Test laboratories load vehicle and machine parts back and forth for weeks to find where they crack. They need a servo-hydraulic fatigue test actuator with a swivel base, which pushes and pulls equally well and reports its own position. Many tests use only a few millimetres of stroke, with some side load. The motion must therefore reverse without sticking, and the base must have no free play.

The buyer fits one or two servovalves (ISO 10372-04 pattern). Until then the actuator must run out and in from simple 24 V switching. It works indoors on 210 bar oil, ISO VG 46. It must also lie steadily on a flat floor.

The maker is a hydraulics machine shop building 60 a year. That number cannot repay tooling made for a single part, and assembly is by hand. This is a premium product: accuracy and life come before cost.

| Item | Target or limit |
|---|---|
| Dynamic force, both ways | 35 kN |
| Mass hung on the rod | 3,500 kg |
| Stroke | 200 mm |
| Speed, both ways, from 60 L/min | 390 mm/s |
| Cylinder pressure if power fails at speed | 300 bar at most |
| Sole to rod face, retracted | 1,150 mm at most |
| Width; depth, without hoses, cable plugs and servovalves | 360; 450 mm at most |
| Mass | 140 kg at most |
| Swing on a flat frame | 15° each way; 75° to one side for fitting |
| Sideways tilt | 8° each way |
| Electrical supply | 24 V, 33 W |
| Rig frame | four M16 on 106 x 110 mm |
| Load cell stud | M27 x 2, into the rod |
| Hoses | G1/2 supply and return, G1/4 drain |

The designer's answer:

## Force and speed leave a narrow window

I allow 138 bar across the piston and leave 72 bar of the supply for the valve. Then 35 kN needs 35,000 / 13.8 = 2,536 mm². At 60 L/min, 390 mm/s allows at most 1,000,000 / 390 = 2,564 mm².

| Cylinder | Area | Result |
|---|---|---|
| Rod on one side, 80 bore, 56 rod | 5,027 out, 2,564 in | 199 mm/s outward: too slow |
| Through rod, 80 and 50 | 3,063 | 326 mm/s: too slow |
| Through rod, 80 and 63 | 1,909 | 26 kN: too weak |
| Through rod, 80 and 56 | 2,564 | 35.4 kN, 390 mm/s: chosen |

The through rod also gives a bearing at each end and a hollow tail for the position sensor. Stall force at 210 bar is 54 kN. The relief valves described below let the pressure difference across the piston reach 260 bar, so the structure is sized for 26 x 2,564 = 67 kN.

## Reversing without sticking

Seals pressed on the rod by 210 bar would grip at each reversal and wear in one place on short strokes. I let no pressure seal touch the rod or piston.

- The rod finishes at 55.94 in bronze bushes of 56.02, so it floats on 0.04 mm of oil.
- Each bush has four pockets, each fed through a 0.4 mm jet. With 95 bar across the jet, 0.7 x 0.126 mm² x 148 m/s gives 0.8 L/min, or about 6 L/min for all eight.
- The piston finishes at 79.90 in the 80 bore. Seven grooves break up the leak path.
- Only a low-pressure lip seal and a wiper touch the rod, outboard of a drain groove.

The price is steady oil use, and a rod that a closed valve cannot lock.

## Stopping at the ends

The last 20 mm of each stroke enters an 80 mm pocket in the cap. The piston's ends taper by 0.04 a side over 12 mm, so the gap closes as the piston enters. It stops on the cap, 0.5 mm short of the bush.

## Holding the cylinder together

Four M16 tie rods clamp the barrel between two caps, so every bore is open for grinding and the cylinder comes apart for service. At 260 bar the oil inside the 98 mm seat parts the caps with 26 x π/4 x (98² − 56²) = 132 kN, or 33 kN a rod. That is 210 MPa on 157 mm² of thread. The barrel is thinnest at its seal groove, 80 inside and 92.4 outside: 26 x (46.2² + 40²) / (46.2² − 40²) = 182 MPa.

A 96 x 80 tail tube houses the rear of the rod and carries push to the swivel: 67,000 / 2,100 at its breather hole = 32 MPa. Four more tie rods carry pull at 107 MPa. Even if all 1,135 mm from pin to extended rod face were plain 56 mm bar, it would buckle only at about 777 kN.

## A swivel without play

A plain clevis turns about one axis only, and its running clearance knocks at each reversal. I use a PTFE-lined spherical bearing, 40 x 68 x 40, in a split eye. A threaded sleeve sets the gap of the split and the clamp bolt locks it. The 40.02 pin is tight in the ball by 0.02 and in both brackets by 0.04.

The load on the bearing's projected area is 67,000 / (60 x 25) = 45 MPa. Two separate brackets carry the pin. The frame bolts' heads are sunk flush, so the tall nuts of the tail tie rods swing past them.

## Short oil paths

Hoses between valve and cylinder would add springy oil, so the manifold bolts straight to both caps. It has two servovalve pads. One is blanked; the other carries an adapter and a bought solenoid valve for simple running.

- A supply block and a return block on its sides each carry a 1 L accumulator, 14 mm clear of the manifold.
- A relief cartridge on each working line spills into the other line at 230 bar above that line's pressure, and reaches 260 bar above it at full flow. The far chamber stays full.
- The bearings have their own gallery behind a screen, a check valve and a small accumulator, so a flow peak does not starve them.

## Position and cables

A sensor alongside would add width and stand exposed. A magnetostrictive probe stands in the tail instead and reaches into the rod. Its range runs from 51 to 256 mm, and the magnet's middle travels from 53.5 to 253.5. One short lead joins it to a socket on the sensor base. Each valve coil has its own plug.

## Making sixty a year

Everything made in the shop is cut from bar, tube, plate or block.

| Pieces | Material | Process |
|---|---|---|
| Brackets | C45 | milled, bored |
| Swivel eye | 42CrMo4 | milled, bored, slit |
| Swivel pin | 42CrMo4 | turned, hardened, ground |
| Gap sleeve, tie rods, sleeve nuts | 42CrMo4 | turned; nut sockets broached |
| Sensor base; tail tube | C45; S355 | turned, milled |
| Caps | 42CrMo4 | milled, turned, seats ground |
| Barrel | C45 | turned, honed, spigots ground |
| Bushes | phosphor bronze | turned, pockets milled, honed, ground |
| Piston rod | 42CrMo4 | turned, hardened, ground, chromed, ground again |
| Magnet carrier | aluminium 6061-T6 | turned |
| Restrictor blocks | C45 | milled |
| Manifold, side blocks, pad plates | C45, nickel plated | milled, drilled |
| Rest; drain tube | S355; S235 | milled; sawn, brazed |

Grinding asks for all of a cap's seats in one holding, so that the two bearings line up. Drilling asks for straight galleries: the working and feed lines are drilled from both ends and closed there.

## Assembly and service

1. Fit bushes, seals and restrictor blocks to the caps.
2. Stack rear cap, barrel, rod, tie rods and front cap.
3. Bolt on the manifold while the front cap can still turn, so that it draws both caps into one plane. Then tighten the tie rods, and the manifold last.
4. Add magnet, tail tube, sensor base and eye.
5. Fit the brackets at 150 °C. Their bores open by about 0.06 mm and slide over the pin.
6. Add side blocks, accumulators, plates, valve, drain line, rest and warning plate.

The jets sit in outside blocks, so they can be cleaned without opening the cylinder.

## Check against the brief

| Target | Verdict |
|---|---|
| 35 kN | met: 35.4 kN at 138 bar |
| 3,500 kg hung | met: 34.3 kN takes 134 of the 210 bar, but only a servovalve may move it |
| 200 mm stroke | met end to end, but tests may use only 200 − 2 x 20 = 160; is that enough for the buyer? |
| 390 mm/s | missed: about 325, since the bearings take 6 of the 60 L/min, and leaks past piston and rod an estimated 4; can the buyer's rig give 70, which is 60 + 6 + 4? |
| 300 bar on power failure | not shown in mid-stroke: 260 plus what is shut in on the far side, to be worked out close to the pockets, for barrel and tie rods too; above 40 there, the cartridges need another outlet. Missed in the end pockets |
| Length 1,150 | met: 77 + 935 = 1,012 |
| Width 360, depth 450 | met: 324 and 400 |
| 140 kg | about 120 kg estimated; to be weighed |
| Swing 15° and 75° | met: about 20° on the clamp side; 85.8° on the other, where the rest meets the frame |
| Tilt 8° | met: 11° |
| 24 V, 33 W | met: 30 W for one coil, 2.4 W for the probe |
| Frame, stud and hose connections | met: four 17.5 mm holes on 106 x 110 mm; M27 x 2; G1/2 twice, G1/4 |
| Some side load | not shown: the buyer must name the force, and the bushes' oil film be worked out for it |
| Smooth reversal, no play, life | to be tested, once tie-rod preload and the fatigue of tie rods, barrel, rod and eye are worked out; the stresses above are static |
| Steady on the floor | met: the sole lies flat at 85.8° of swing, and the rest bears on its rear edge |
| Cost | not costed |

Weak spots that stay open:

- **End pockets.** I estimate 340 bar when the rated load runs in, and 530 bar with full supply behind it as well. At 340 bar the swivel sees 34 x 2,564 = 87 kN, more than the 67 kN used above. The controller must keep tests out of the last 20 mm. Each pocket also needs its own relief cartridge: at 260 bar, 67 − 34 = 33 kN stops the load's 266 J in 8 mm. The rear one must spill into the return, or pressure shut in under a rising load adds to the 260. The front one must spill into the rear working line, or full supply and a hung load, 54 + 34 kN, overrun its 67. That makes up to 210 + 260 = 470 bar, for which caps, bushes and cartridges must be worked out. On a power cut, more than 40 bar left in the rear line takes the front pocket past 300 bar, so its cartridge's setting must be worked out for that, then proved by cutting the power at speed.
- **No lock.** With the valve shut, a hung rated load sinks at an estimated 10 mm/s. It must be propped before anyone works under it. The props belong to the rig, since their height depends on the load. Only a servovalve may move such a load: the open solenoid valve would let it fall faster than 390 mm/s. Must 24 V switching move it too? Then the adapter needs a counterbalance valve. A yellow plate on the manifold's front says to prop the load and to move it by servovalve only, and can be turned round on its two screws where the actuator hangs rod down.
- **No shut-off valve.** The actuator relies on the rig's own. That valve must open the supply hose to tank at every stop, or the supply accumulator can still drive the rod.
- **No pilot port.** The pads take only internally piloted servovalves; are the buyer's of that kind?
- **Clamp side.** Beyond about 20° the clamp boss meets a flat frame.

The model below still lacks the pocket cartridges. No actuator is released without them, before caps, bushes and cartridges are worked out for 470 bar, before the front pocket has passed the power cut, or before the mid-stroke pressure, the tie-rod preload, the fatigue of the loaded parts, the rig's valve and props, and the questions on speed, stroke, side load, hung load and servovalves are settled.

design.py (build123d, millimetres) builds the pieces and their assembly, and ends with product, the parts list, where each made piece names the folder of its shop programs. Its other words: bodies: what moves as one, the first standing still; joins: how the copies of a body hold; joints: a tree, each at 0 in the pose drawn; holds_by: the pair that keeps a setting, or hand, or load; flexible: thin and springy; stops: copies that meet at the end of a range; springs: their two ends; cables: drawn only; order: each copy with the way it comes from, and how far; show: about six seconds of the product at work; stands: false if it is held, hung or bolted down; mounted: what a wall, door or bench holds; yearly: how many are made in a year; spec: the ratings, loads, sizes and flows of such a product; turn: leaves its place by turning; drives: what moves each axis; tools: tool points with their payload. Part 1 of 3:

FILE: design.py
"""Servo-hydraulic fatigue test actuator: 35 kN dynamic, 200 mm stroke, hydrostatic rod bearings, swivel base."""

import functools
import math
from collections import namedtuple

from build123d import *


# ---------------------------------------------------------------- swivel base
PIN_Z = 87
SWING, TILT = 8, 7
SWING_MAX, TILT_MAX = 86, 11  # each way from square; within a degree more, eye or circlip meets a bracket
PIN_D, PIN_L, PIN_LEAD = 40, 102, 1.5
PIN_OVER, PIN_BORE_UNDER = 0.02, 0.02  # m6 in the ball and in N7 bracket bores: tight in all three, so free of backlash
BALL_D, BALL_W, RACE_D, RACE_W = 60, 40, 68, 25  # spherical plain bearing GEH 40, ISO 12240-1
CHEEK_R, CHEEK_IN, CHEEK_OUT, CHEEK_FILLET, CHEEK_EDGE = 41, 36, 70, 6.5, 2
HUB_D, HUB_EDGE, PIN_BORE_DEPTH, PIN_SCREW_EDGE = 54, 1, 32, 2
FOOT_H, FOOT_T, FOOT_L, FOOT_PITCH = 77, 24, 138, 110
FOOT_SINK = 16  # the heads of the rig's ISO 4762 M16 bolts lie flush, and the tall nuts swing past them
EYE_T, EYE_R, EYE_NECK, EYE_THROAT, EYE_BACK_LEAN, EYE_FILLET, LUG_FILLET = 40, 52, 73, 42, 5, 8, 12
EYE_LIP_D, CLIP_GROOVE_D, CLIP_GROOVE_W, CLIP_T = 64, 71, 2.65, 2.5  # DIN 472 68
CLIP_BACK, CLIP_TIP, CLIP_LUG_D = 6.1, 3.1, 7.4
BOLT_LEAN, BOLT_OFFSET, BOSS_TOP, LUG_END, SPLIT, BOSS_R = 15, 59, 63, 37, 10, 19
SLEEVE_THREAD, SLEEVE_PITCH, SLEEVE_THREAD_L, SLEEVE_TIP_D, SLEEVE_BORE = 24, 1.5, 30, 22, 17
SLEEVE_HEAD_D, SLEEVE_HEAD_H, SLEEVE_LIFT, SLEEVE_FLATS = 37, 8, 2, 34
GAP_WASHER_D, GAP_WASHER_H = 30, 9.6
RELIEF = 4  # behind an outside thread
FLANGE_W, FLANGE_T, FLANGE_CORNER = 120, 24, 4

# ---------------------------------------------------------------- tail housing
TAIL_D, TAIL_BORE, TAIL_L, TAIL_SINK, TAIL_TIE, TAIL_NUT_H = 96, 80, 289, 3, 44, 24
PILOT_PLAY = 0.1
BASE_H = 29
BASE_PILOT, BASE_SPIGOT, BASE_ROOM_D, BASE_ROOM_H = 3, 37, 68, 41
SOCKET_Z, SOCKET_Y, SOCKET_W, SOCKET_T, SOCKET_PITCH = 14.5, 45.5, 26, 2, 19
DOWEL_R, DOWEL_D, DOWEL_L = 44, 4, 12
BREATHER_Z, BREATHER_SINK = 238, 1.5
PROBE_NULL, PROBE_RANGE, PROBE_DEAD = 51, 205, 63.5  # from its flange: no signal, signal, no signal
PROBE_D, PROBE_HEAD_AF, PROBE_HEAD_H, LEAD_BEND = 10, 34, 26, 12
MAGNET_D, MAGNET_BORE, MAGNET_H, ISOLATOR_H = 25.4, 13.5, 7.9, 12
CARRIER_D, CARRIER_H, CARRIER_BORE, CARRIER_PILOT_D, CARRIER_PILOT_H, CARRIER_PCD = 50, 22, 14, 30, 2, 40

# ---------------------------------------------------------------- cylinder; depths in a cap count from its inner face
CAP_W, CAP_L, CAP_GAP, CAP_CORNER, CAP_EDGE = 130, 140, 210, 2.5, 1
BORE, STROKE, ROD_D = 80, 200, 56
# No seal under pressure touches rod or piston: the rod floats on 0.04 of oil in its bushes, and the piston clears the barrel by 0.05.
ROD_PLAY, PISTON_PLAY, CHROME = 0.06, 0.1, 0.05  # as finished; the chrome that is left a side after grinding
BARREL_D, SPIGOT_D, SPIGOT_L, SPIGOT_PLAY = 100, 98, 16, 0.02
BARREL_GROOVE_D, BARREL_GROOVE_W, BARREL_GROOVE_AT, BARREL_CORD, BACKUP_W = 92.4, 5.7, 6, 3.5, 1.5
GALLERY_D, GALLERY_END, CUSHION_END = 86, 30, 50  # the last 20 of each stroke run into a cushion of the barrel's bore
BUSH_D, BUSH_PLAY, BUSH_START, BUSH_END = 72, 0.02, 50.5, 116  # a slip fit, so that the bore keeps its honed size
BUSH_BORE = ROD_D + 0.02
BUSH_CORD, BUSH_GROOVE_D, BUSH_GROOVE_W, BUSH_GROOVES = 2.5, 68, 3.3, (55, 73, 90)  # O-rings between chamber, supply, pocket feeds and drain
SUPPLY_GROOVE_D, SUPPLY_GROOVE, SUPPLY_RAMP = 74, (61, 70), 2  # in the cap, with ramps for the bush's O-rings
POCKET_CUTTER_D, POCKET_DEPTH, POCKET_SPAN = 40, 2.5, (67, 99)  # behind a 0.4 jet each takes 0.8 L/min at 115 bar
DRAIN_AT, DRAIN_GROOVE_D, DRAIN_GROOVE_W = 108, 60, 8
LOCK_L, LOCK_THREAD_L, LOCK_CLEAR = 30, 24, 0.5  # its shoulder stays clear of the bush
KEYWAY_W, KEYWAY_DEPTH, KEYWAY_CORNER = 9, 3, 1.5  # two turns short of home, the dog leads the bush in by its keyway; home, it locks it
NECK_D, LIP_D, LIP_AT, LIP_W = 57, 66, 119, 7.5  # ISO 5597
WIPER_D, WIPER_W, WIPER_H, WIPER_MOUTH_D, WIPER_WALL = 64, 5, 8, 61.5, 2  # ISO 6195 type A: the lip stands out of the cap
PORT_X, PORT_AT, FEED_AT = -16, 24, 63
MANIFOLD_DOWEL_D, MANIFOLD_DOWEL_L, MANIFOLD_DOWELS = 8, 20, ((20, 24), (20, 36))  # in the front and the rear cap; unlike, so that the manifold fits one way
TIE_D, TIE_PITCH, MAIN_TIE, TIE_IN, TIE_THREAD_L = 16, 2, 47, 20, 36
NUT_D, NUT_L, NUT_SEAT_DEPTH, NUT_AF, NUT_SOCKET = 24, 40, 41, 14, 12
NOSE_OUT, TAIL_OUT, ROD_FILLET, ROD_LEAD, NOSE_FLATS, NOSE_FLAT_L = 30, 10, 1.5, 2, 50, 12
LABYRINTH, LABYRINTH_W, LABYRINTH_DEPTH = range(-30, 31, 10), 2, 1
TAPER, TAPER_L = 0.04, 12  # a side, at each end of the piston: the cushion's gap closes as it enters
NOTCH_D, NOTCH_DEPTH, NOTCH_R = 10, 0.5, 34  # lets oil in behind the piston at its stops
PROBE_BORE_D, PROBE_BORE_L = 22, 254
NOSE_THREAD, NOSE_PITCH, NOSE_THREAD_L, NOSE_SINK = 27, 2, 48, 1  # M27 x 2 for the load cell's stud
BLOCK_AT, BLOCK_W, BLOCK_T, BLOCK_CORNER, BLOCK_EDGE, BLOCK_SCREWS = 83, 64, 27, 1, 1, (24, 22)
JET_Y, BLOCK_INLET, BLOCK_DOWEL = 11, 15, 24
REST_AT, REST_T, REST_H, REST_WEB, REST_FOOT, REST_FOOT_T, REST_FILLET = 45, 28, 70, 106, 162, 9, 6.5
REST_SCREW_X, REST_NOTCH_W, REST_NOTCH_H = 30, 14, 18
BANJO_D, BANJO_H, BANJO_REACH, BANJO_CUP, BANJO_WASHER_T, DRAIN_D, DRAIN_WALL = 20, 14, 24, 8, 1.5, 8, 1
DRAIN_NECK_L, DRAIN_PORT_L, DRAIN_PORT_AF = 36, 18, 19  # the hose leaves along the tail tube

# ---------------------------------------------------------------- manifold; its y counts from the valve face
MANIFOLD_W, MANIFOLD_T, MANIFOLD_L, MANIFOLD_CORNER, MANIFOLD_EDGE = 96, 95, 356, 2, 1
MANIFOLD_SCREW_X, MANIFOLD_SCREW_AT = 31, (16, 55)
PAD_Z, PAD_SCREWS, PAD_PORT_R = 67, (22.2, 32.5), 11.1  # ISO 10372-04 with P toward the swivel, for internally piloted valves
PAD_PIN, PAD_PIN_HOLE = (9.9, -12.7), (3.5, 4)  # its locating hole G, between P and A
PAD_PIN_D, PAD_PIN_L, PAD_PIN_OUT = 3, 8, 3
WORK_GALLERY, MAIN_GALLERY, FEED_GALLERY, CROSS_Y = (14.75, 26), (12.5, 60), (0, 82), 50
FEED_POCKET_AT, FEED_HOLE_AT = 56, 50
SHOCK_OUTLET_AT, SHOCK_ROOM_L, SHOCK_NOSE_D, SHOCK_L = 34, 42, 15, 54  # the shock valves' cavities, from the manifold's ends
PILOT_LINE_D, PILOT_OUT_Z, PILOT_TEE_Z, CHECK_SEAT = 6, 12, 23, 23
ADAPTOR_D, SUPPLY_ADAPTOR_OUT, HOSE_ADAPTOR_OUT = 32, 32, 6
ARM_L, ARM_T, ARM_H, ARM_CORNER, ARM_EDGE, ARM_SCREWS = 95, 91, 82, 1.5, 1.5, (33, 26)
ACCUMULATOR_X = 104
PLATE_W, PLATE_L, PLATE_T, PLATE_CORNER, PLATE_EDGE = 65, 86, 39, 1, 1
WARNING_W, WARNING_L, WARNING_T, WARNING_AT, WARNING_PITCH = 40, 54, 1.5, 145, 44  # between the front cap's manifold screws, clear of both pads
VALVE_SCREWS = [(-20.25, 15.5), (20.25, 16.25), (20.25, -16.25), (-20.25, -15.5)]  # ISO 4401-03
VALVE_PORTS = {"P": (1.25, -10.4), "T": (1.25, 10.4), "A": (-7.5, 0), "B": (10, 0)}  # ISO 4401-03
VALVE_PIN, VALVE_PIN_HOLE = (12.75, -16.25), (4, 4)  # ISO 4401-03, locating hole G
VALVE_L, VALVE_W, VALVE_H, VALVE_CLAMP, SPOOL_Z = 71, 46, 49, 22, 24
SPOOL_D, SPOOL_TRAVEL, CHAMBER_PITCH, CHAMBER_W, CORE_D = 12, 2.5, 8.75, 4.75, 22
CORE_STUB_D, CORE_STUB_L, SPRING_POCKET = 20, 6, 14
COIL_L, COIL_NUT_D, COIL_NUT_L, COIL_PLUG_AT, COIL_TOP = 54, 34, 13, 15.5, 28
SHELL_D, SHELL_WALL, SHELL_NECK_D, SHELL_TOP, SHELL_L, SHELL_SHOULDER = 84, 5, 48, 63, 284, 30
NIPPLE_H, OIL_VALVE_D, GAS_CAP_D, ACCUMULATOR_L = 12, 33, 25, 414
GAS_KNURL_L, GAS_KNURL_AT, GAS_KNURLS = 36, 9, 24
BLADDER_L = 240
PILOT_D, PILOT_FOOT, PILOT_TOP, PILOT_L = 46, 34, 157, 183
PILOT_SPOT_D = 19  # spot face under the pilot accumulator, in which a DIN 7603 sealing washer lies flush
G_HALF, G_QUARTER = 20.955, 13.157  # ISO 228 pipe threads for the hoses

# ---------------------------------------------------------------- worked out
FLANGE_TOP = PIN_Z + EYE_NECK + FLANGE_T
TAIL_Z = FLANGE_TOP + BASE_H
REAR_Z = TAIL_Z + TAIL_L + CAP_L
FRONT_Z = REAR_Z + CAP_GAP
MID_Z = REAR_Z + CAP_GAP / 2
BARREL_L = CAP_GAP + 2 * SPIGOT_L
ROD_R, PISTON_R = (ROD_D - ROD_PLAY) / 2 - CHROME, (BORE - PISTON_PLAY) / 2 - CHROME  # under the chrome
CAP_FACES = (CAP_L, CAP_L - TAIL_SINK)  # where the rod leaves the front and the rear cap
PISTON_L = CAP_GAP + 2 * CUSHION_END - STROKE
PISTON_Z = MID_Z - STROKE / 2
ROD_NOSE = FRONT_Z + CAP_L + NOSE_OUT - PISTON_Z
ROD_TAIL = REAR_Z - CAP_L - STROKE - TAIL_OUT - PISTON_Z
TAIL_TIE_L = TIE_IN + TAIL_L + BASE_H + FLANGE_T + TAIL_NUT_H
MAIN_TIE_L = TIE_IN + CAP_GAP + CAP_L - NUT_SEAT_DEPTH + NUT_L - NUT_SOCKET - 4
SLEEVE_L = BOSS_TOP + SLEEVE_LIFT + SPLIT / 2 - GAP_WASHER_H
DRAIN_L = CAP_GAP + 2 * (DRAIN_AT - BANJO_REACH + BANJO_CUP) - 1  # short of both cups: the brazing jig sets the eyes' distance
DRAIN_Y = CAP_W / 2 + BANJO_WASHER_T + BANJO_H / 2
FACE_Y = -CAP_W / 2 - MANIFOLD_T
RING_AREA = math.pi / 4 * (BORE**2 - ROD_D**2)
SUPPLY_BAR, DYNAMIC_BAR, FLOW_L_MIN = 210, 138, 60
SHOCK_BAR, SURGE_BAR = 230, 260  # the shock valves open, and pass the full flow

# ---------------------------------------------------------------- holes: each is a row of steps, measured from the face
Drill = namedtuple("Drill", "d depth")  # ends in a 118 degree point
Seat = namedtuple("Seat", "d depth")  # flat floor
Ream = namedtuple("Ream", "d depth")
Tap = namedtuple("Tap", "d pitch depth")
Holes = namedtuple("Holes", "side points steps")
Plug = namedtuple("Plug", "d pitch head_d head_h length af")
Ring = namedtuple("Ring", "bore cord")
POINT = 0.5 / math.tan(math.radians(59))
SIDES = {"+X": (1, 0, 0), "-X": (-1, 0, 0), "+Y": (0, 1, 0), "-Y": (0, -1, 0), "+Z": (0, 0, 1), "-Z": (0, 0, -1)}
UP = (Align.CENTER, Align.CENTER, Align.MIN)
DOWN = (Align.CENTER, Align.CENTER, Align.MAX)

PLUG_M10, PLUG_M14 = Plug(10, 1, 14, 3, 8, 5), Plug(14, 1.5, 19, 3, 12, 6)  # DIN 908
PLUG_M18, PLUG_M22 = Plug(18, 1.5, 23, 4, 12, 8), Plug(22, 1.5, 27, 4, 12, 10)
RING_JET, RING_VALVE, RING_PAD, RING_PORT, RING_MAIN = Ring(6, 1.5), Ring(9, 1.5), Ring(10.5, 1.5), Ring(14, 2), Ring(22, 2)
RING_MAGNET = Ring(18, 2)  # keeps the magnet from rattling
SQUEEZED = 0.78
M10_HEAD, M8_HEAD, PIN_SCREW_HEAD = Seat(18, 12), Seat(14, 9), Seat(18, 12)
M10_TAPPED = (Tap(10, 1.5, 15), Drill(8.5, 19))
TIE_TAPPED = (Tap(TIE_D, TIE_PITCH, TIE_IN + 4), Drill(14, TIE_IN + 10))
HOSE_PORT = (Tap(27, 2, 19), Drill(25, 23))  # ISO 9974-1 M27 x 2, sealed on the face


def ring_seat(ring):
    return Seat(ring.bore + 2 * ring.cord, round(ring.cord * SQUEEZED, 2))


def plugged(plug, depth, rim=1):
    """A drilling whose plug lies flush with the face."""
    return (Seat(plug.head_d + rim, plug.head_h), Tap(plug.d, plug.pitch, plug.head_h + plug.length + 2.5), Drill(plug.d - plug.pitch, depth))


def dowelled(d, inside):
    """The reamed hole for a dowel that is pressed in so far."""
    return (Ream(d, inside + 0.5), Drill(round(d - 0.2, 1), inside + 1.5))


def over_dowel(d, out):
    """The hole that takes a dowel's free end."""
    return (Drill(d + 0.2, out + 1),)


def four(a, b):
    return [(-a, -b), (a, -b), (a, b), (-a, b)]


PAD_PORTS = {"P": (0, -PAD_PORT_R), "T": (0, PAD_PORT_R), "A": (PAD_PORT_R, 0), "B": (-PAD_PORT_R, 0)}
PADS = (PAD_Z, -PAD_Z)
BOLT_AXIS = Rot(BOLT_LEAN, 0, 0) * Pos(0, -BOLT_OFFSET, 0)
FOOT_X = (CHEEK_IN + CHEEK_OUT) / 2

BRACKET_HOLES = {
    "pin screw": Holes("+X", [(CHEEK_OUT, 0, 0)], (PIN_SCREW_HEAD, Drill(11, 20))),
    "foot bolts": Holes("-Y", [(FOOT_X, FOOT_H - FOOT_T - CHEEK_FILLET, s * FOOT_PITCH / 2) for s in (-1, 1)], (Seat(25, CHEEK_FILLET + FOOT_SINK), Drill(17.5, CHEEK_FILLET + FOOT_T + 1))),
}
EYE_HOLES = {
    "tie rods": Holes("+Z", [(x, y, EYE_NECK + FLANGE_T) for x, y in four(TAIL_TIE, TAIL_TIE)], (Drill(17, FLANGE_T + 1),)),
    "dowel": Holes("+Z", [(0, DOWEL_R, EYE_NECK + FLANGE_T)], (Drill(DOWEL_D, DOWEL_L / 2 + 1),)),
}
SLEEVE_HOLE = (Tap(SLEEVE_THREAD, SLEEVE_PITCH, SLEEVE_THREAD_L + 3), Drill(SLEEVE_THREAD - SLEEVE_PITCH, BOSS_TOP - SPLIT / 2 + 1))
LUG_HOLE = (Tap(16, 2, LUG_END - SPLIT / 2 + 1),)
BASE_HOLES = {
    "socket": Holes("-Y", [(0, -SOCKET_Y, SOCKET_Z)], (Drill(14, 13),)),
    "socket screws": Holes("-Y", [(x, -SOCKET_Y, SOCKET_Z + z) for x, z in four(SOCKET_PITCH / 2, SOCKET_PITCH / 2)], (Tap(3, 0.5, 7), Drill(2.5, 8.5))),
    "dowel": Holes("-Z", [(0, DOWEL_R, 0)], over_dowel(DOWEL_D, DOWEL_L / 2)),
}
PROBE_THREAD = Tap(18, 1.5, BASE_H + BASE_SPIGOT - BASE_ROOM_H)
TAIL_HOLES = {"breather": Holes("-Y", [(0, -TAIL_D / 2, BREATHER_Z)], (Seat(22, BREATHER_SINK), Tap(12, 1.5, 12), Drill(10.5, 15)))}
CARRIER_SCREWS = [(CARRIER_PCD / 2 * math.cos(math.radians(a)), CARRIER_PCD / 2 * math.sin(math.radians(a))) for a in (90, 210, 330)]
MAGNET_CUSHION = round(RING_MAGNET.cord * SQUEEZED, 1)
MAGNET_POCKET = Seat(MAGNET_D + 0.2, MAGNET_CUSHION + MAGNET_H + ISOLATOR_H - 0.5)
CARRIER_HOLES = {"screws": Holes("-Z", [(x, y, -CARRIER_H) for x, y in CARRIER_SCREWS], (Drill(4.5, CARRIER_H + 1),))}
ROD_HOLES = {"magnet screws": Holes("-Z", [(x, y, ROD_TAIL) for x, y in CARRIER_SCREWS], (Tap(4, 0.7, 11), Drill(3.3, 13)))}
ROD_TAIL_BORE = (Seat(CARRIER_PILOT_D, CARRIER_PILOT_H + 0.5), Drill(PROBE_BORE_D, PROBE_BORE_L))
ROD_NOSE_BORE = (Tap(NOSE_THREAD, NOSE_PITCH, NOSE_THREAD_L), Drill(NOSE_THREAD - NOSE_PITCH, NOSE_THREAD_L + 6))
PIN_TAPPED = (Tap(10, 1.5, 22), Drill(8.5, 27))
CAP_WALL = (CAP_W - BUSH_D) / 2
CAP_HOLES = {
    "manifold screws": Holes("-Y", [(s * MANIFOLD_SCREW_X, -CAP_W / 2, z) for z in MANIFOLD_SCREW_AT for s in (-1, 1)], M10_TAPPED),
    "chamber port": Holes("-Y", [(PORT_X, -CAP_W / 2, PORT_AT)], (Drill(11, CAP_WALL),)),
    "bearing feed": Holes("-Y", [(0, -CAP_W / 2, FEED_AT)], (Drill(5, CAP_WALL + 2),)),
    "bush lock": Holes("-Y", [(0, -CAP_W / 2, DRAIN_AT)], (Tap(12, 1.75, CAP_WALL + 4), Drill(10.2, CAP_WALL + 8))),
    "drain": Holes("+Y", [(0, CAP_W / 2, DRAIN_AT)], (Tap(12, 1.5, 14), Drill(10.5, CAP_WALL + 2))),
}
for side, s in (("+X", 1), ("-X", -1)):
    CAP_HOLES["block screws " + side] = Holes(side, [(s * CAP_W / 2, y, BLOCK_AT + z) for y, z in four(*BLOCK_SCREWS)], (Tap(6, 1, 10), Drill(5, 13)))
    CAP_HOLES["block ports " + side] = Holes(side, [(s * CAP_W / 2, y, BLOCK_AT + z) for y, z in ((0, -BLOCK_INLET), (-JET_Y, 0), (JET_Y, 0))], (Drill(4, CAP_WALL + 4),))
    CAP_HOLES["block dowel " + side] = Holes(side, [(s * CAP_W / 2, 0, BLOCK_AT + BLOCK_DOWEL)], dowelled(DOWEL_D, DOWEL_L / 2))
CAP_DOWELS = [Holes("-Y", [(x, -CAP_W / 2, z)], dowelled(MANIFOLD_DOWEL_D, MANIFOLD_DOWEL_L / 2)) for x, z in MANIFOLD_DOWELS]
FRONT_CAP_HOLES = CAP_HOLES | {
    "manifold dowel": CAP_DOWELS[0],
    "tie rods": Holes("+Z", [(x, y, CAP_L) for x, y in four(MAIN_TIE, MAIN_TIE)], (Seat(NUT_D + 1, NUT_SEAT_DEPTH), Drill(17, CAP_L + 1))),
    "rest screws": Holes("+Y", [(s * REST_SCREW_X, CAP_W / 2, REST_AT) for s in (-1, 1)], M10_TAPPED),
}
REAR_CAP_HOLES = CAP_HOLES | {
    "manifold dowel": CAP_DOWELS[1],
    "main tie rods": Holes("-Z", [(x, y, 0) for x, y in four(MAIN_TIE, MAIN_TIE)], TIE_TAPPED),
    "tail tie rods": Holes("+Z", [(x, y, CAP_L) for x, y in four(TAIL_TIE, TAIL_TIE)], TIE_TAPPED),
}
BUSH_R = (BUSH_D - BUSH_PLAY) / 2
BUSH_HOLES = {f"pocket feeds {side}": Holes(side, [(s * BUSH_R, y, BLOCK_AT) for y in (-JET_Y, JET_Y)], (Drill(4, 12),)) for side, s in (("+X", 1), ("-X", -1))} | {
    "lock": Holes("-Y", [(0, -BUSH_R, DRAIN_AT)], (Drill(KEYWAY_W, 6),)),
    "drain": Holes("+Y", [(0, BUSH_R, DRAIN_AT)], (Drill(7, 7),)),
}
BLOCK_HOLES = {
    "screws": Holes("-X", [(0, y, z) for y, z in four(*BLOCK_SCREWS)], (Drill(6.6, BLOCK_T + 1),)),
    "inlet": Holes("-X", [(0, 0, -BLOCK_INLET)], (ring_seat(RING_JET), Drill(4, BLOCK_T / 2))),
    "jets": Holes("-X", [(0, s * JET_Y, 0) for s in (-1, 1)], (ring_seat(RING_JET), Tap(4, 0.7, 10), Drill(3.3, BLOCK_T / 2))),
    "front gallery": Holes("-Y", [(BLOCK_T / 2, -BLOCK_W / 2, 0)], plugged(PLUG_M14, BLOCK_W / 2 + 1)),
    "back gallery": Holes("+Y", [(BLOCK_T / 2, BLOCK_W / 2, 0)], plugged(PLUG_M14, BLOCK_W / 2 + 1)),
    "riser": Holes("-Z", [(BLOCK_T / 2, 0, -BLOCK_W / 2)], (Tap(10, 1, 10.5), Drill(9, BLOCK_W / 2))),
    "dowel": Holes("-X", [(0, 0, BLOCK_DOWEL)], over_dowel(DOWEL_D, DOWEL_L / 2)),
}
REST_HOLES = {"screws": Holes("+Y", [(s * REST_SCREW_X, REST_H, 0) for s in (-1, 1)], (M10_HEAD, Drill(11, REST_H + 1)))}

END, INNER, MIDDLE = MANIFOLD_L / 2, CAP_GAP / 2, MANIFOLD_T / 2
WORK_DRILLING = plugged(PLUG_M18, 22) + (Drill(16, END + 6),)  # the long galleries are drilled from both ends
SHOCK_DRILLING = plugged(PLUG_M18, SHOCK_ROOM_L) + (Ream(SHOCK_NOSE_D, SHOCK_L + 2), Drill(SHOCK_NOSE_D - 0.5, END - 5))
FEED_DRILLING = (Tap(18, 1.5, 13), Drill(16.5, 17), Drill(15, END + 1))
MAIN_DRILLING = plugged(PLUG_M22, END + PAD_Z - PAD_PORT_R + 3)
CROSS_DRILLING = plugged(PLUG_M14, MANIFOLD_W / 2 - 2, rim=3)
MANIFOLD_HOLES = {
    "cap screws": Holes("-Y", [(x, 0, z) for at in MANIFOLD_SCREW_AT for x, z in four(MANIFOLD_SCREW_X, INNER + at)], (M10_HEAD, Drill(10.5, MANIFOLD_T + 1))),
    "pad screws": Holes("-Y", [(x, 0, pad + z) for pad in PADS for x, z in four(*PAD_SCREWS)], (Tap(8, 1.25, 12.5), Drill(6.8, 15))),
    "pad pin holes": Holes("-Y", [(PAD_PIN[0], 0, pad + PAD_PIN[1]) for pad in PADS], (Drill(*PAD_PIN_HOLE),)),
    "warning screws": Holes("-Y", [(0, 0, WARNING_AT + s * WARNING_PITCH / 2) for s in (-1, 1)], (Tap(3, 0.5, 7), Drill(2.5, 8.5))),
    "pad ports A and B": Holes("-Y", [(PAD_PORTS[p][0], 0, pad) for pad in PADS for p in "AB"], (Drill(8, WORK_GALLERY[1] - 2),)),
    "pad ports P and T": Holes("-Y", [(0, 0, pad + PAD_PORTS[p][1]) for pad in PADS for p in "PT"], (Drill(8, CROSS_Y - 2),)),
    "chamber ports": Holes("+Y", [(s * PORT_X, MANIFOLD_T, s * (INNER + PORT_AT)) for s in (1, -1)], (ring_seat(RING_PORT), Drill(11, MANIFOLD_T - WORK_GALLERY[1]))),
    "feed pockets": Holes("+Y", [(0, MANIFOLD_T, s * (INNER + FEED_POCKET_AT)) for s in (1, -1)], (ring_seat(RING_MAIN),)),
    "bearing feeds": Holes("+Y", [(0, MANIFOLD_T, s * (INNER + FEED_HOLE_AT)) for s in (1, -1)], (Drill(5, MANIFOLD_T - FEED_GALLERY[1]),)),
    "dowels": Holes("+Y", [(s * x, MANIFOLD_T, s * (INNER + z)) for s, (x, z) in zip((1, -1), MANIFOLD_DOWELS)], over_dowel(MANIFOLD_DOWEL_D, MANIFOLD_DOWEL_L / 2)),
    "pilot inlet": Holes("-X", [(-MANIFOLD_W / 2, FEED_GALLERY[1], PILOT_OUT_Z)], (Drill(5, MANIFOLD_W / 2),)),
    "pressure cross drillings": Holes("-X", [(-MANIFOLD_W / 2, CROSS_Y, pad - PAD_PORT_R) for pad in PADS], CROSS_DRILLING),
    "return cross drillings": Holes("+X", [(MANIFOLD_W / 2, CROSS_Y, pad + PAD_PORT_R) for pad in PADS], CROSS_DRILLING),
    # A shock valve closes one end of each work gallery, and spills across into the other gallery
    "gallery A, front": Holes("+Z", [(*WORK_GALLERY, END)], SHOCK_DRILLING),
    "gallery A, rear": Holes("-Z", [(*WORK_GALLERY, -END)], WORK_DRILLING),
    "gallery B, front": Holes("+Z", [(-WORK_GALLERY[0], WORK_GALLERY[1], END)], WORK_DRILLING),
    "gallery B, rear": Holes("-Z", [(-WORK_GALLERY[0], WORK_GALLERY[1], -END)], SHOCK_DRILLING),
    "shock valve outlets": Holes("-X", [(-MANIFOLD_W / 2, WORK_GALLERY[1], s * (END - SHOCK_OUTLET_AT)) for s in (1, -1)], plugged(PLUG_M14, MANIFOLD_W / 2 + WORK_GALLERY[0], rim=3)),
    "return gallery": Holes("+Z", [(*MAIN_GALLERY, END)], MAIN_DRILLING),
    "pressure gallery": Holes("-Z", [(-MAIN_GALLERY[0], MAIN_GALLERY[1], -END)], MAIN_DRILLING),
    "feed gallery, front": Holes("+Z", [(*FEED_GALLERY, END)], FEED_DRILLING),
    "feed gallery, rear": Holes("-Z", [(*FEED_GALLERY, -END)], FEED_DRILLING),
}
for side, s in (("+X", 1), ("-X", -1)):
    MANIFOLD_HOLES["block screws " + side] = Holes(side, [(s * MANIFOLD_W / 2, MIDDLE + y, z) for y, z in four(*ARM_SCREWS)], M10_TAPPED)
    MANIFOLD_HOLES["block port " + side] = Holes(side, [(s * MANIFOLD_W / 2, MIDDLE, 0)], (Drill(18, MANIFOLD_W / 2 - MAIN_GALLERY[0] + 1),))
ARM_PORT_X = ACCUMULATOR_X - MANIFOLD_W / 2


def arm_holes(s):
    """The holes of the side block that reaches along x, to the right (s = 1) or to the left (s = -1)."""
    outer, inner = ("+X", "-X")[::s]
    return {
        "screws": Holes(outer, [(s * ARM_L, y, z) for y, z in four(*ARM_SCREWS)], (M10_HEAD, Drill(11, ARM_L + 1))),
        "hose port": Holes(outer, [(s * ARM_L, 0, 0)], HOSE_PORT + (Drill(18, ARM_L + 1),)),
        "ring seat": Holes(inner, [(0, 0, 0)], (ring_seat(RING_MAIN),)),
        "accumulator port": Holes("-Z", [(s * ARM_PORT_X, 0, -ARM_H / 2)], HOSE_PORT + (Drill(16, ARM_H / 2),)),
        "test point": Holes("-Y", [(s * ARM_PORT_X, -ARM_T / 2, 0)], plugged(PLUG_M14, 21, rim=4) + (Drill(6, ARM_T / 2),)),
    }


RETURN_HOLES = arm_holes(1)
# The bearings' oil passes a screen and a check valve, the pilot accumulator, and a slanted drilling to the feed gallery
SUPPLY_HOLES = arm_holes(-1) | {
    "pilot port": Holes("+Z", [(-ARM_PORT_X, 0, ARM_H / 2)], (Seat(PILOT_SPOT_D, BANJO_WASHER_T), Tap(12, 1.5, 14), Seat(10.5, CHECK_SEAT), Tap(8, 1, CHECK_SEAT + 8), Drill(7, ARM_H / 2))),
    "pilot outlet": Holes("+X", [(0, FEED_GALLERY[1] - MIDDLE, PILOT_OUT_Z)], (ring_seat(RING_VALVE),)),
}
PILOT_LINE_END = Vector(-ARM_PORT_X, 0, PILOT_TEE_Z)
PILOT_LINE = PILOT_LINE_END - Vector(-ring_seat(RING_VALVE).depth, FEED_GALLERY[1] - MIDDLE, PILOT_OUT_Z)
PLATE_SCREWS = Holes("+Z", [(x, y, PLATE_T) for x, y in four(*PAD_SCREWS)], (M8_HEAD, Drill(9, PLATE_T + 1)))
PLATE_PORTS = [(x, y, 0) for x, y in PAD_PORTS.values()]
BLANK_HOLES = {"screws": PLATE_SCREWS, "ring seats": Holes("-Z", PLATE_PORTS, (ring_seat(RING_PAD),))}
ADAPTER_HOLES = {
    "screws": PLATE_SCREWS,
    "pad ports": Holes("-Z", PLATE_PORTS, (ring_seat(RING_PAD), Drill(8, PLATE_T / 2 + 3))),
    "pad pin": Holes("-Z", [(*PAD_PIN, 0)], dowelled(PAD_PIN_D, PAD_PIN_L - PAD_PIN_OUT)),
    "valve pin hole": Holes("+Z", [(*VALVE_PIN, PLATE_T)], (Drill(*VALVE_PIN_HOLE),)),
    "valve ports": Holes("+Z", [(x, y, PLATE_T) for x, y in VALVE_PORTS.values()], (Drill(7.5, PLATE_T / 2 + 3),)),
    "valve screws": Holes("+Z", [(x, y, PLATE_T) for x, y in VALVE_SCREWS], (Tap(5, 0.8, 10), Drill(4.2, 13))),
}


def places(holes, sink=0):
    """A place on each hole's axis, sink below the face, with z pointing out."""
    return [Location(Plane(point, x_dir=(0, 0, 1) if "Z" not in holes.side else (0, -1, 0), z_dir=SIDES[holes.side])) * Pos(0, 0, -sink) for point in holes.points]


@functools.cache
def cutter(steps):
    """What one hole takes away, from z = 0 down."""
    with BuildPart() as hole:
        for step in steps:
            Cylinder(step.d / 2, step.depth, align=DOWN)
            if isinstance(step, Drill):
                with Locations((0, 0, -step.depth)):
                    Cone(0, step.d / 2, POINT * step.d, align=DOWN)
    return hole.part


def drill(table):
    """Cuts every hole of a table from the part being built."""
    for holes in table.values():
        with Locations(*places(holes)):
            add(cutter(holes.steps), mode=Mode.SUBTRACT)


def section(*points):
    """A half section (radius, height), to be revolved about z."""
    with BuildSketch(Plane.XZ) as sketch:
        with BuildLine():
            Polyline(*points, close=True)
        make_face()
    return sketch.sketch


def band(inner_d, outer_d, z, width):
    """The section of a plain ring or groove."""
    return section((inner_d / 2, z), (outer_d / 2, z), (outer_d / 2, z + width), (inner_d / 2, z + width))


def cornered(plane, width, height, corner):
    """A rectangle with its corners chamfered."""
    with BuildSketch(plane) as sketch:
        Rectangle(width, height)
        chamfer(sketch.vertices(), corner)
    return sketch.sketch


def hexagon(af, z):
    with BuildSketch(Plane.XY.offset(z)) as sketch:
        RegularPolygon(af / 2, 6, major_radius=False)
    return sketch.sketch


def ends(part, axis):
    faces = part.faces().sort_by(axis)
    return faces[0].edges() + faces[-1].edges()


def nearest(shapes, *points):
    return [shapes.sort_by_distance(point)[0] for point in points]


# ---------------------------------------------------------------- swivel base
def bracket_outline():
    with BuildSketch(Plane.YZ.offset(CHEEK_IN)) as outline:
        Circle(CHEEK_R)
        Rectangle(FOOT_H, 2 * CHEEK_R, align=(Align.MIN, Align.CENTER))
        with Locations((FOOT_H - FOOT_T / 2, 0)):
            Rectangle(FOOT_T, FOOT_L)
        fillet(nearest(outline.vertices(), (FOOT_H - FOOT_T, CHEEK_R), (FOOT_H - FOOT_T, -CHEEK_R)), CHEEK_FILLET)
    return outline.sketch


def make_swivel_bracket():
    with BuildPart() as bracket:
        extrude(bracket_outline(), CHEEK_OUT - CHEEK_IN)
        chamfer(ends(bracket, Axis.X), CHEEK_EDGE)
        with Locations(Plane.YZ.offset(BALL_W / 2)):
            Cylinder(HUB_D / 2, CHEEK_IN - BALL_W / 2, align=UP)
            Cylinder((PIN_D - PIN_BORE_UNDER) / 2, PIN_BORE_DEPTH, align=UP, mode=Mode.SUBTRACT)
        chamfer(bracket.faces().sort_by(Axis.X)[0].edges(), HUB_EDGE)
        drill(BRACKET_HOLES)
        with Locations(Plane.YZ.offset(CHEEK_OUT)):
            Cone(PIN_SCREW_HEAD.d / 2, PIN_SCREW_HEAD.d / 2 + PIN_SCREW_EDGE, PIN_SCREW_EDGE, align=DOWN, mode=Mode.SUBTRACT)
    return bracket.part


def make_swivel_pin():
    with BuildPart() as pin:
        Cylinder((PIN_D + PIN_OVER) / 2, PIN_L)
        chamfer(ends(pin, Axis.Z), PIN_LEAD)
        drill({side: Holes(side, [(0, 0, s * PIN_L / 2)], PIN_TAPPED) for side, s in (("+Z", 1), ("-Z", -1))})
    return pin.part


def leaning(out, along):
    """(y, z) of a point of the eye, measured out to the clamp bolt and along it."""
    point = (Rot(BOLT_LEAN, 0, 0) * Pos(0, -out, along)).position
    return point.Y, point.Z


def eye_outline():
    """The eye seen along the pin, with the flange's edge."""
    nose, lean, back = BOLT_OFFSET + EYE_T / 2, math.radians(BOLT_LEAN), math.radians(EYE_BACK_LEAN)
    throat = (-EYE_THROAT, (BOSS_TOP - EYE_THROAT * math.sin(lean)) / math.cos(lean))
    lug_root = leaning(math.sqrt(EYE_R**2 - LUG_END**2), -LUG_END)
    heel = (EYE_R * math.cos(back), EYE_R * math.sin(back))
    nape = (heel[0] - (EYE_NECK - heel[1]) * math.tan(back), EYE_NECK)
    flange = [(FLANGE_W / 2, EYE_NECK), (FLANGE_W / 2, EYE_NECK + FLANGE_T), (-FLANGE_W / 2, EYE_NECK + FLANGE_T), (-FLANGE_W / 2, EYE_NECK)]
    with BuildSketch(Plane.YZ) as outline:
        with BuildLine():
            Polyline(heel, nape, *flange, (-EYE_THROAT, EYE_NECK), throat, leaning(nose, BOSS_TOP), leaning(nose, -LUG_END), lug_root)
            ThreePointArc(lug_root, (0, -EYE_R), heel)
        make_face()
        fillet(nearest(outline.vertices(), nape, (-EYE_THROAT, EYE_NECK), throat), EYE_FILLET)
        fillet(nearest(outline.vertices(), lug_root), LUG_FILLET)
    return outline.sketch


def make_swivel_eye():
    nose = BOLT_OFFSET + EYE_T / 2
    with BuildPart() as eye:
        extrude(eye_outline(), EYE_T / 2, both=True)
        fillet(nearest(eye.edges(), *[(s * EYE_T / 2, *leaning(nose, 0)) for s in (-1, 1)]), BOSS_R)
        extrude(cornered(Plane.XY.offset(EYE_NECK), FLANGE_W, FLANGE_W, FLANGE_CORNER), FLANGE_T)
        with Locations((0, 0, EYE_NECK + FLANGE_T)):
            Cylinder(TAIL_BORE / 2, BASE_PILOT + 0.5, align=DOWN, mode=Mode.SUBTRACT)
        with Locations(Plane.YZ):  # bearing seat with its shoulder and circlip groove
            Cylinder(EYE_LIP_D / 2, EYE_T, mode=Mode.SUBTRACT)
        with Locations(Plane.YZ.offset(-RACE_W / 2)):
            Cylinder(RACE_D / 2, EYE_T, align=UP, mode=Mode.SUBTRACT)
        with Locations(Plane.YZ.offset(RACE_W / 2)):
            Cylinder(CLIP_GROOVE_D / 2, CLIP_GROOVE_W, align=UP, mode=Mode.SUBTRACT)
        with Locations(Plane.YZ.offset(EYE_T / 2)):
            Cone(RACE_D / 2, RACE_D / 2 + 1, 1, align=DOWN, mode=Mode.SUBTRACT)
        with Locations(BOLT_AXIS):
            Box(2 * EYE_T, BOLT_OFFSET, SPLIT, mode=Mode.SUBTRACT)
            with Locations((0, 0, BOSS_TOP)):
                add(cutter((SLEEVE_HOLE[0], Seat(*SLEEVE_HOLE[1]))), mode=Mode.SUBTRACT)
            with Locations((0, 0, -SPLIT / 2)):
                add(cutter(LUG_HOLE), mode=Mode.SUBTRACT)
        drill(EYE_HOLES)
    return eye.part


def sleeve_profile():
    """From the tip to the top of the head."""
    tip, thread, head = SLEEVE_TIP_D / 2, SLEEVE_THREAD / 2, SLEEVE_HEAD_D / 2
    return [(tip - 0.5, -SLEEVE_L), (tip, 0.5 - SLEEVE_L), (tip, -SLEEVE_THREAD_L), (thread, 1 - SLEEVE_THREAD_L), (thread, 0), (head, 0), (head, SLEEVE_HEAD_H - 1), (head - 1, SLEEVE_HEAD_H)]


def make_gap_sleeve():
    with BuildPart() as sleeve:
        revolve(section((SLEEVE_BORE / 2, -SLEEVE_L), *sleeve_profile(), (SLEEVE_BORE / 2, SLEEVE_HEAD_H)), Axis.Z)
        revolve(band(SLEEVE_TIP_D, SLEEVE_THREAD + 1, -RELIEF, RELIEF), Axis.Z, mode=Mode.SUBTRACT)
        with Locations(*[(s * (SLEEVE_FLATS / 2 + 5), 0, 0) for s in (-1, 1)]):
            Box(10, SLEEVE_HEAD_D, SLEEVE_HEAD_H, align=UP, mode=Mode.SUBTRACT)
    return sleeve.part


def make_swivel_ball():
    with BuildPart() as ball:
        Sphere(BALL_D / 2 - 0.02)
        Box(BALL_D, BALL_D, BALL_W, mode=Mode.INTERSECT)
        Hole(PIN_D / 2)
    return ball.part


def make_swivel_race():
    with BuildPart() as race:
        Cylinder(RACE_D / 2, RACE_W)
        chamfer(ends(race, Axis.Z), 0.6)
        Sphere(BALL_D / 2, mode=Mode.SUBTRACT)
    return race.part


def make_circlip():
    with BuildPart() as clip:
        with BuildSketch():
            Circle(CLIP_GROOVE_D / 2)
            with Locations(((CLIP_TIP - CLIP_BACK) / 2, 0)):
                Circle((CLIP_GROOVE_D - CLIP_BACK - CLIP_TIP) / 2, mode=Mode.SUBTRACT)
            with PolarLocations((CLIP_GROOVE_D - CLIP_LUG_D) / 2 - 0.4, 2, 162, 72):
                Circle(CLIP_LUG_D / 2)
                Circle(1.5, mode=Mode.SUBTRACT)
            Rectangle(RACE_D, SPLIT + 4, align=(Align.MAX, Align.CENTER), mode=Mode.SUBTRACT)
        extrude(amount=CLIP_T)
    return clip.part


# ---------------------------------------------------------------- tail housing
def base_profile():
    """The outside, from below."""
    pilot, rim, top = (TAIL_BORE - PILOT_PLAY) / 2, TAIL_D / 2, BASE_H + BASE_SPIGOT
    return [(pilot - 0.5, -BASE_PILOT), (pilot, 0.5 - BASE_PILOT), (pilot, 0), (rim, 0), (rim, BASE_H - 0.5), (rim - 0.5, BASE_H), (pilot, BASE_H), (pilot, top - 1), (pilot - 1, top)]


def make_sensor_base():
    with BuildPart() as base:
        room, thread = BASE_ROOM_D / 2, PROBE_THREAD.d / 2
        revolve(section((room, -BASE_PILOT), *base_profile(), (thread, BASE_H + BASE_SPIGOT), (thread, BASE_ROOM_H), (room, BASE_ROOM_H)), Axis.Z)
        with Locations((0, -SOCKET_Y, 0)):
            Box(TAIL_D, 10, BASE_H, align=(Align.CENTER, Align.MAX, Align.MIN), mode=Mode.SUBTRACT)
        drill(BASE_HOLES)
    return base.part


def make_tail_tube():
    with BuildPart() as tube:
        revolve(band(TAIL_BORE, TAIL_D, 0, TAIL_L + TAIL_SINK), Axis.Z)
        chamfer(ends(tube, Axis.Z), 0.5)
        drill(TAIL_HOLES)
    return tube.part


def tie_rod(length):
    with BuildPart() as rod:
        Cylinder(TIE_D / 2, length, align=UP)
        chamfer(ends(rod, Axis.Z), 1.5)
    return rod.part


def make_tail_tie_rod():
    return tie_rod(TAIL_TIE_L)


def make_main_tie_rod():
    return tie_rod(MAIN_TIE_L)


def make_sleeve_nut():
    with BuildPart() as nut:
        Cylinder(NUT_D / 2, NUT_L, align=UP)
        chamfer(ends(nut, Axis.Z), 1)
        Cylinder(TIE_D / 2, NUT_L - NUT_SOCKET, align=UP, mode=Mode.SUBTRACT)
        extrude(hexagon(NUT_AF, NUT_L), -NUT_SOCKET, mode=Mode.SUBTRACT)
    return nut.part


def make_magnet_carrier():
    with BuildPart() as carrier:
        Cylinder(CARRIER_D / 2, CARRIER_H, align=DOWN)
        Cylinder((CARRIER_PILOT_D - PILOT_PLAY) / 2, CARRIER_PILOT_H, align=UP)
        chamfer(ends(carrier, Axis.Z), 0.5)
        with Locations((0, 0, CARRIER_PILOT_H)):
            CounterBoreHole(CARRIER_BORE / 2, MAGNET_POCKET.d / 2, MAGNET_POCKET.depth)
        drill(CARRIER_HOLES)
    return carrier.part


def make_probe():
    with BuildPart() as probe:
        extrude(hexagon(PROBE_HEAD_AF, 0), -10)
        Cylinder(PROBE_HEAD_AF / 2 - 1, PROBE_HEAD_H, align=DOWN)
        Cylinder(PROBE_THREAD.d / 2, PROBE_THREAD.depth, align=UP)
        Cylinder(PROBE_D / 2, PROBE_NULL + PROBE_RANGE + PROBE_DEAD, align=UP)
        chamfer(probe.faces().sort_by(Axis.Z)[-1].edges(), 1)
    return probe.part


def make_socket():
    with BuildPart() as socket:
        with BuildSketch():
            RectangleRounded(SOCKET_W, SOCKET_W, 3)
            with GridLocations(SOCKET_PITCH, SOCKET_PITCH, 2, 2):
                Circle(1.6, mode=Mode.SUBTRACT)
        extrude(amount=SOCKET_T)
        Cylinder(6.5, 10, align=DOWN)
        Cylinder(8, 14, align=UP)
        with Locations((0, 0, 5)):
            Cylinder(6.5, 9, align=UP, mode=Mode.SUBTRACT)
            with PolarLocations(3.3, 6):
                Cylinder(0.5, 6, align=UP)
            with Locations((0, 6.3, 0)):
                Box(2, 1.6, 9, align=UP)
    return socket.part


def make_breather():
    with BuildPart() as breather:
        extrude(hexagon(16, 0), 6)
        Cylinder(7.5, 9, align=UP)
        fillet(breather.faces().sort_by(Axis.Z)[-1].edges(), 2)
        Cylinder(6, 6, align=DOWN)
        Cylinder(3.5, 12, mode=Mode.SUBTRACT)
    return breather.part


# ---------------------------------------------------------------- cylinder
def cap_bore():
    """From the inner face: barrel seat, port gallery, cushion, bush seat and neck."""
    seat, gallery, cushion, bush, neck = SPIGOT_D / 2, GALLERY_D / 2, BORE / 2, BUSH_D / 2, NECK_D / 2
    return [(seat + 1, 0), (seat, 3), (seat, SPIGOT_L), (gallery, SPIGOT_L), (gallery, GALLERY_END), (cushion + 0.5, GALLERY_END), (cushion, GALLERY_END + 0.5),
            (cushion, CUSHION_END), (bush + 0.8, CUSHION_END), (bush, CUSHION_END + 2.4), (bush, BUSH_END), (neck, BUSH_END), (neck, CAP_L)]


def supply_groove():
    """Its ramps run on past the bush's seat, into the air."""
    (start, end), root = SUPPLY_GROOVE, SUPPLY_GROOVE_D / 2
    air = BUSH_D - root
    return [(air, start - 2 * SUPPLY_RAMP), (root, start), (root, end), (air, end + 2 * SUPPLY_RAMP)]


def wiper_at(face):
    return face - WIPER_WALL - WIPER_W


def cap(table, face):
    with BuildPart() as block:
        extrude(cornered(Plane.XY, CAP_W, CAP_W, CAP_CORNER), CAP_L)
        chamfer(ends(block, Axis.Z), CAP_EDGE)
        drill(table)
        revolve(section((0, 0), *cap_bore(), (0, CAP_L)), Axis.Z, mode=Mode.SUBTRACT)
        revolve(section(*supply_groove()), Axis.Z, mode=Mode.SUBTRACT)
        revolve(band(ROD_D, LIP_D, LIP_AT, LIP_W), Axis.Z, mode=Mode.SUBTRACT)
        revolve(band(ROD_D, WIPER_D, wiper_at(face), WIPER_W), Axis.Z, mode=Mode.SUBTRACT)
        revolve(band(ROD_D, WIPER_MOUTH_D, face - WIPER_WALL, WIPER_WALL), Axis.Z, mode=Mode.SUBTRACT)
        if face < CAP_L:  # seat for the tail tube
            with Locations((0, 0, face)):
                Cylinder((TAIL_D + PILOT_PLAY) / 2, CAP_L - face, align=UP, mode=Mode.SUBTRACT)
    return block.part


def make_front_cap():
    return cap(FRONT_CAP_HOLES, CAP_FACES[0])


def make_rear_cap():
    return cap(REAR_CAP_HOLES, CAP_FACES[1])


def barrel_end():
    """The outside of the upper end, from the end face down."""
    spigot, top = (SPIGOT_D - SPIGOT_PLAY) / 2, BARREL_L / 2
    return [(spigot - 1, top), (spigot, top - 2), (spigot, top - SPIGOT_L - 1), (BARREL_D / 2, top - SPIGOT_L - 2)]


def make_barrel():
    with BuildPart() as barrel:
        top = BARREL_L / 2
        revolve(section((BORE / 2, 0), (BORE / 2, top - 3), (BORE / 2 + 1, top), *barrel_end(), (BARREL_D / 2, 0)), Axis.Z)
        revolve(band(BARREL_GROOVE_D, BARREL_D, top - BARREL_GROOVE_AT - BARREL_GROOVE_W, BARREL_GROOVE_W), Axis.Z, mode=Mode.SUBTRACT)
        mirror(about=Plane.XY)
    return barrel.part


def make_bearing_bush():
    bore, outside = BUSH_BORE / 2, BUSH_R
    with BuildPart() as bush:
        revolve(section((bore + 1.5, BUSH_START), (outside, BUSH_START), (outside, BUSH_END - 1), (outside - 1, BUSH_END), (bore, BUSH_END), (bore, BUSH_START + 1.5)), Axis.Z)
        revolve(band(ROD_D - 1, DRAIN_GROOVE_D, DRAIN_AT - DRAIN_GROOVE_W / 2, DRAIN_GROOVE_W), Axis.Z, mode=Mode.SUBTRACT)
        for z in BUSH_GROOVES:
            revolve(band(BUSH_GROOVE_D, BUSH_D + 1, z, BUSH_GROOVE_W), Axis.Z, mode=Mode.SUBTRACT)
        with BuildSketch(Plane.XY.offset(BUSH_END)):
            with Locations((0, -BUSH_D / 2)):
                RectangleRounded(KEYWAY_W, 2 * KEYWAY_DEPTH, KEYWAY_CORNER)
        extrude(amount=DRAIN_AT - BUSH_END, mode=Mode.SUBTRACT)
        with Locations((0, 0, POCKET_SPAN[0])), PolarLocations(ROD_D / 2 + POCKET_DEPTH - POCKET_CUTTER_D / 2, 4, 45):
            Cylinder(POCKET_CUTTER_D / 2, POCKET_SPAN[1] - POCKET_SPAN[0], align=UP, mode=Mode.SUBTRACT)
        drill(BUSH_HOLES)
    return bush.part

def make_piston_rod():
    rod, piston, tip, half = ROD_R, PISTON_R, PISTON_R - TAPER, PISTON_L / 2
    with BuildPart() as part:
        with BuildSketch(Plane.XZ) as profile:
            with BuildLine():
                Polyline((0, ROD_TAIL), (rod - ROD_LEAD, ROD_TAIL), (rod, ROD_TAIL + ROD_LEAD), (rod, -half), (tip - 0.5, -half), (tip, 0.5 - half), (piston, TAPER_L - half),
                         (piston, half - TAPER_L), (tip, half - 0.5), (tip - 0.5, half), (rod, half), (rod, ROD_NOSE - ROD_LEAD), (rod - ROD_LEAD, ROD_NOSE), (0, ROD_NOSE), close=True)
            make_face()
            fillet(nearest(profile.vertices(), (rod, half), (rod, -half)), ROD_FILLET)
        revolve(axis=Axis.Z)
        for z in LABYRINTH:
            revolve(band(2 * (piston - LABYRINTH_DEPTH), BORE, z - LABYRINTH_W / 2, LABYRINTH_W), Axis.Z, mode=Mode.SUBTRACT)
        with Locations(*[Plane.YZ.offset(NOTCH_R) * Pos(0, s * (half - NOTCH_DEPTH + NOTCH_D / 2)) for s in (-1, 1)]):
            Cylinder(NOTCH_D / 2, BORE / 2 - NOTCH_R, align=UP, mode=Mode.SUBTRACT)
        with Locations(*[(s * (NOSE_FLATS / 2 + 5), 0, ROD_NOSE) for s in (-1, 1)]):
            Box(10, ROD_D, NOSE_FLAT_L, align=DOWN, mode=Mode.SUBTRACT)
        drill(ROD_HOLES | {"nose": Holes("+Z", [(0, 0, ROD_NOSE)], ROD_NOSE_BORE), "tail": Holes("-Z", [(0, 0, ROD_TAIL)], ROD_TAIL_BORE)})
        with Locations((0, 0, ROD_NOSE)):
            Cone(NOSE_THREAD / 2, NOSE_THREAD / 2 + NOSE_SINK, NOSE_SINK, align=DOWN, mode=Mode.SUBTRACT)
    return part.part


def make_restrictor_block():
    with BuildPart() as block:
        extrude(cornered(Plane.YZ, BLOCK_W, BLOCK_W, BLOCK_CORNER), BLOCK_T)
        chamfer(block.faces().sort_by(Axis.X)[-1].edges(), BLOCK_EDGE)
        drill(BLOCK_HOLES)
    return block.part


def rest_outline():
    with BuildSketch(Plane.XY.offset(-REST_T / 2)) as outline:
        Rectangle(REST_WEB, REST_H, align=(Align.CENTER, Align.MIN))
        with Locations((0, REST_H - REST_FOOT_T / 2)):
            Rectangle(REST_FOOT, REST_FOOT_T)
        fillet(nearest(outline.vertices(), *[(s * REST_WEB / 2, REST_H - REST_FOOT_T) for s in (-1, 1)]), REST_FILLET)
        chamfer(nearest(outline.vertices(), *[(s * REST_FOOT / 2, REST_H - REST_FOOT_T) for s in (-1, 1)]), 2)
        SlotOverall(2 * REST_NOTCH_H, REST_NOTCH_W, rotation=90, mode=Mode.SUBTRACT)
    return outline.sketch


def make_rest():
    with BuildPart() as rest:
        extrude(rest_outline(), REST_T)
        drill(REST_HOLES)
    return rest.part


def make_drain_tube():
    return washer(DRAIN_D - 2 * DRAIN_WALL, DRAIN_D, DRAIN_L)


def make_banjo_eye():
    with BuildPart() as eye:
        Cylinder(BANJO_D / 2, BANJO_H)
        with Locations(Plane.XZ):
            Cylinder(6, BANJO_REACH, align=UP)
            Cylinder(DRAIN_D / 2 - DRAIN_WALL, BANJO_REACH, align=UP, mode=Mode.SUBTRACT)
        with Locations(Plane.XZ.offset(BANJO_REACH)):
            Cylinder(DRAIN_D / 2 + 0.04, BANJO_CUP, align=DOWN, mode=Mode.SUBTRACT)
        Hole(6.1)
        Cylinder(8, 7, mode=Mode.SUBTRACT)
    return eye.part


def make_drain_stud():
    """A banjo eye with a second branch, which ends in a G1/4 port for the drain hose."""
    with BuildPart() as stud:
        add(make_banjo_eye())
        with Locations(Plane.ZX.offset(BANJO_D / 2 - 2)):
            Cylinder(6, DRAIN_NECK_L - BANJO_D / 2 + 2, align=UP)
        with BuildSketch(Plane.ZX.offset(DRAIN_NECK_L)):
            RegularPolygon(DRAIN_PORT_AF / 2, 6, major_radius=False, rotation=30)
        extrude(amount=DRAIN_PORT_L)
        with Locations(Plane.ZX.offset(DRAIN_NECK_L + DRAIN_PORT_L)):
            Cylinder(G_QUARTER / 2, 12, align=DOWN, mode=Mode.SUBTRACT)
            Cylinder(DRAIN_D / 2 - DRAIN_WALL, DRAIN_NECK_L + DRAIN_PORT_L, align=DOWN, mode=Mode.SUBTRACT)
    return stud.part


def make_banjo_bolt():
    grip = BANJO_H + 2 * BANJO_WASHER_T
    with BuildPart() as bolt:
        extrude(hexagon(17, 0), 6)
        Cylinder(6, grip + 10, align=DOWN)
        Cylinder(3.5, grip + 10, align=DOWN, mode=Mode.SUBTRACT)
        with Locations(Plane.XZ * Pos(0, -grip / 2)):
            Cylinder(2.25, 14, mode=Mode.SUBTRACT)
    return bolt.part


def make_lip_seal():
    """Its lip is drawn into the rod by its preload."""
    root, top = LIP_D / 2, LIP_W - 0.2
    with BuildPart() as seal:
        revolve(section((ROD_R + 0.3, 0.2), (root, 0.2), (root + 0.3, LIP_W / 2), (root, top), (ROD_R + 0.3, top), (ROD_R - 0.5, 1.2)), Axis.Z)
    return seal.part


def make_wiper():
    """Its heel sits in the groove; its lip stands out through the mouth, and is drawn into the rod by its preload."""
    root, heel = WIPER_D / 2, WIPER_W - 0.2
    with BuildPart() as wiper:
        revolve(section((ROD_R + 0.8, 0.2), (root, 0.2), (root + 0.3, WIPER_W / 2), (root, heel), (WIPER_MOUTH_D / 2 - 0.3, heel),
                        (ROD_R + 0.6, WIPER_H), (ROD_R - 0.4, WIPER_H), (ROD_R + 0.8, heel)), Axis.Z)
    return wiper.part


def make_backup_ring():
    with BuildPart() as ring:
        revolve(band(BARREL_GROOVE_D, SPIGOT_D, 0, BACKUP_W), Axis.Z)
        Box(SPIGOT_D, 0.3, 4 * BACKUP_W, align=(Align.MIN, Align.CENTER, Align.CENTER), mode=Mode.SUBTRACT)
    return ring.part


def make_lock_screw():
    with BuildPart() as screw:
        Cylinder(6, LOCK_THREAD_L, align=DOWN)
        Cylinder(4.25, LOCK_L, align=DOWN)
        extrude(hexagon(6, 0), -5, mode=Mode.SUBTRACT)
    return screw.part


def make_jet():
    with BuildPart() as jet:
        Cylinder(2.75, 1, align=UP)
        Cylinder(2, 4, align=DOWN)
        extrude(hexagon(2, 1), -2.5, mode=Mode.SUBTRACT)
        Hole(0.2)
    return jet.part


# ---------------------------------------------------------------- manifold
def make_manifold():
    with BuildPart() as manifold:
        extrude(cornered(Plane((0, MIDDLE, 0)), MANIFOLD_W, MANIFOLD_T, MANIFOLD_CORNER), END, both=True)
        chamfer(ends(manifold, Axis.Z), MANIFOLD_EDGE)
        drill(MANIFOLD_HOLES)
    return manifold.part


def arm(s, table):
    with BuildPart() as block:
        extrude(cornered(Plane.YZ, ARM_T, ARM_H, ARM_CORNER), s * ARM_L)
        chamfer(block.faces().sort_by(Axis.X)[-1 if s > 0 else 0].edges(), ARM_EDGE)
        drill(table)
    return block.part


def make_supply_block():
    with BuildPart() as block:
        add(arm(-1, SUPPLY_HOLES))
        with Locations(Plane(PILOT_LINE_END, z_dir=-PILOT_LINE)):
            Cylinder(PILOT_LINE_D / 2, PILOT_LINE.length + PILOT_LINE_D, align=UP, mode=Mode.SUBTRACT)
    return block.part


def make_return_block():
    return arm(1, RETURN_HOLES)


def pad_plate(table):
    with BuildPart() as plate:
        extrude(cornered(Plane.XY, PLATE_W, PLATE_L, PLATE_CORNER), PLATE_T)
        chamfer(plate.faces().sort_by(Axis.Z)[-1].edges(), PLATE_EDGE)
        drill(table)
    return plate.part


def make_adapter_plate():
    return pad_plate(ADAPTER_HOLES)


def make_blanking_plate():
    return pad_plate(BLANK_HOLES)


def make_warning_plate():
    with BuildPart() as plate:
        with BuildSketch():
            RectangleRounded(WARNING_W, WARNING_L, 3)
            with Locations((0, -WARNING_PITCH / 2), (0, WARNING_PITCH / 2)):
                Circle(1.6, mode=Mode.SUBTRACT)
        extrude(amount=WARNING_T)
    return plate.part


def port_adaptor(out):
    with BuildPart() as adaptor:
        Cylinder(18, 2.5, align=UP)
        Cylinder(ADAPTOR_D / 2, out, align=UP)
        chamfer(adaptor.faces().sort_by(Axis.Z)[-1].edges(), 1)
        Cylinder(13.5, 16, align=DOWN)
        with Locations((0, 0, out)):
            Cylinder(G_HALF / 2, 14, align=DOWN, mode=Mode.SUBTRACT)
        extrude(hexagon(14, out), -16 - out, mode=Mode.SUBTRACT)
    return adaptor.part


def make_supply_adaptor():
    return port_adaptor(SUPPLY_ADAPTOR_OUT)


def make_hose_adaptor():
    return port_adaptor(HOSE_ADAPTOR_OUT)
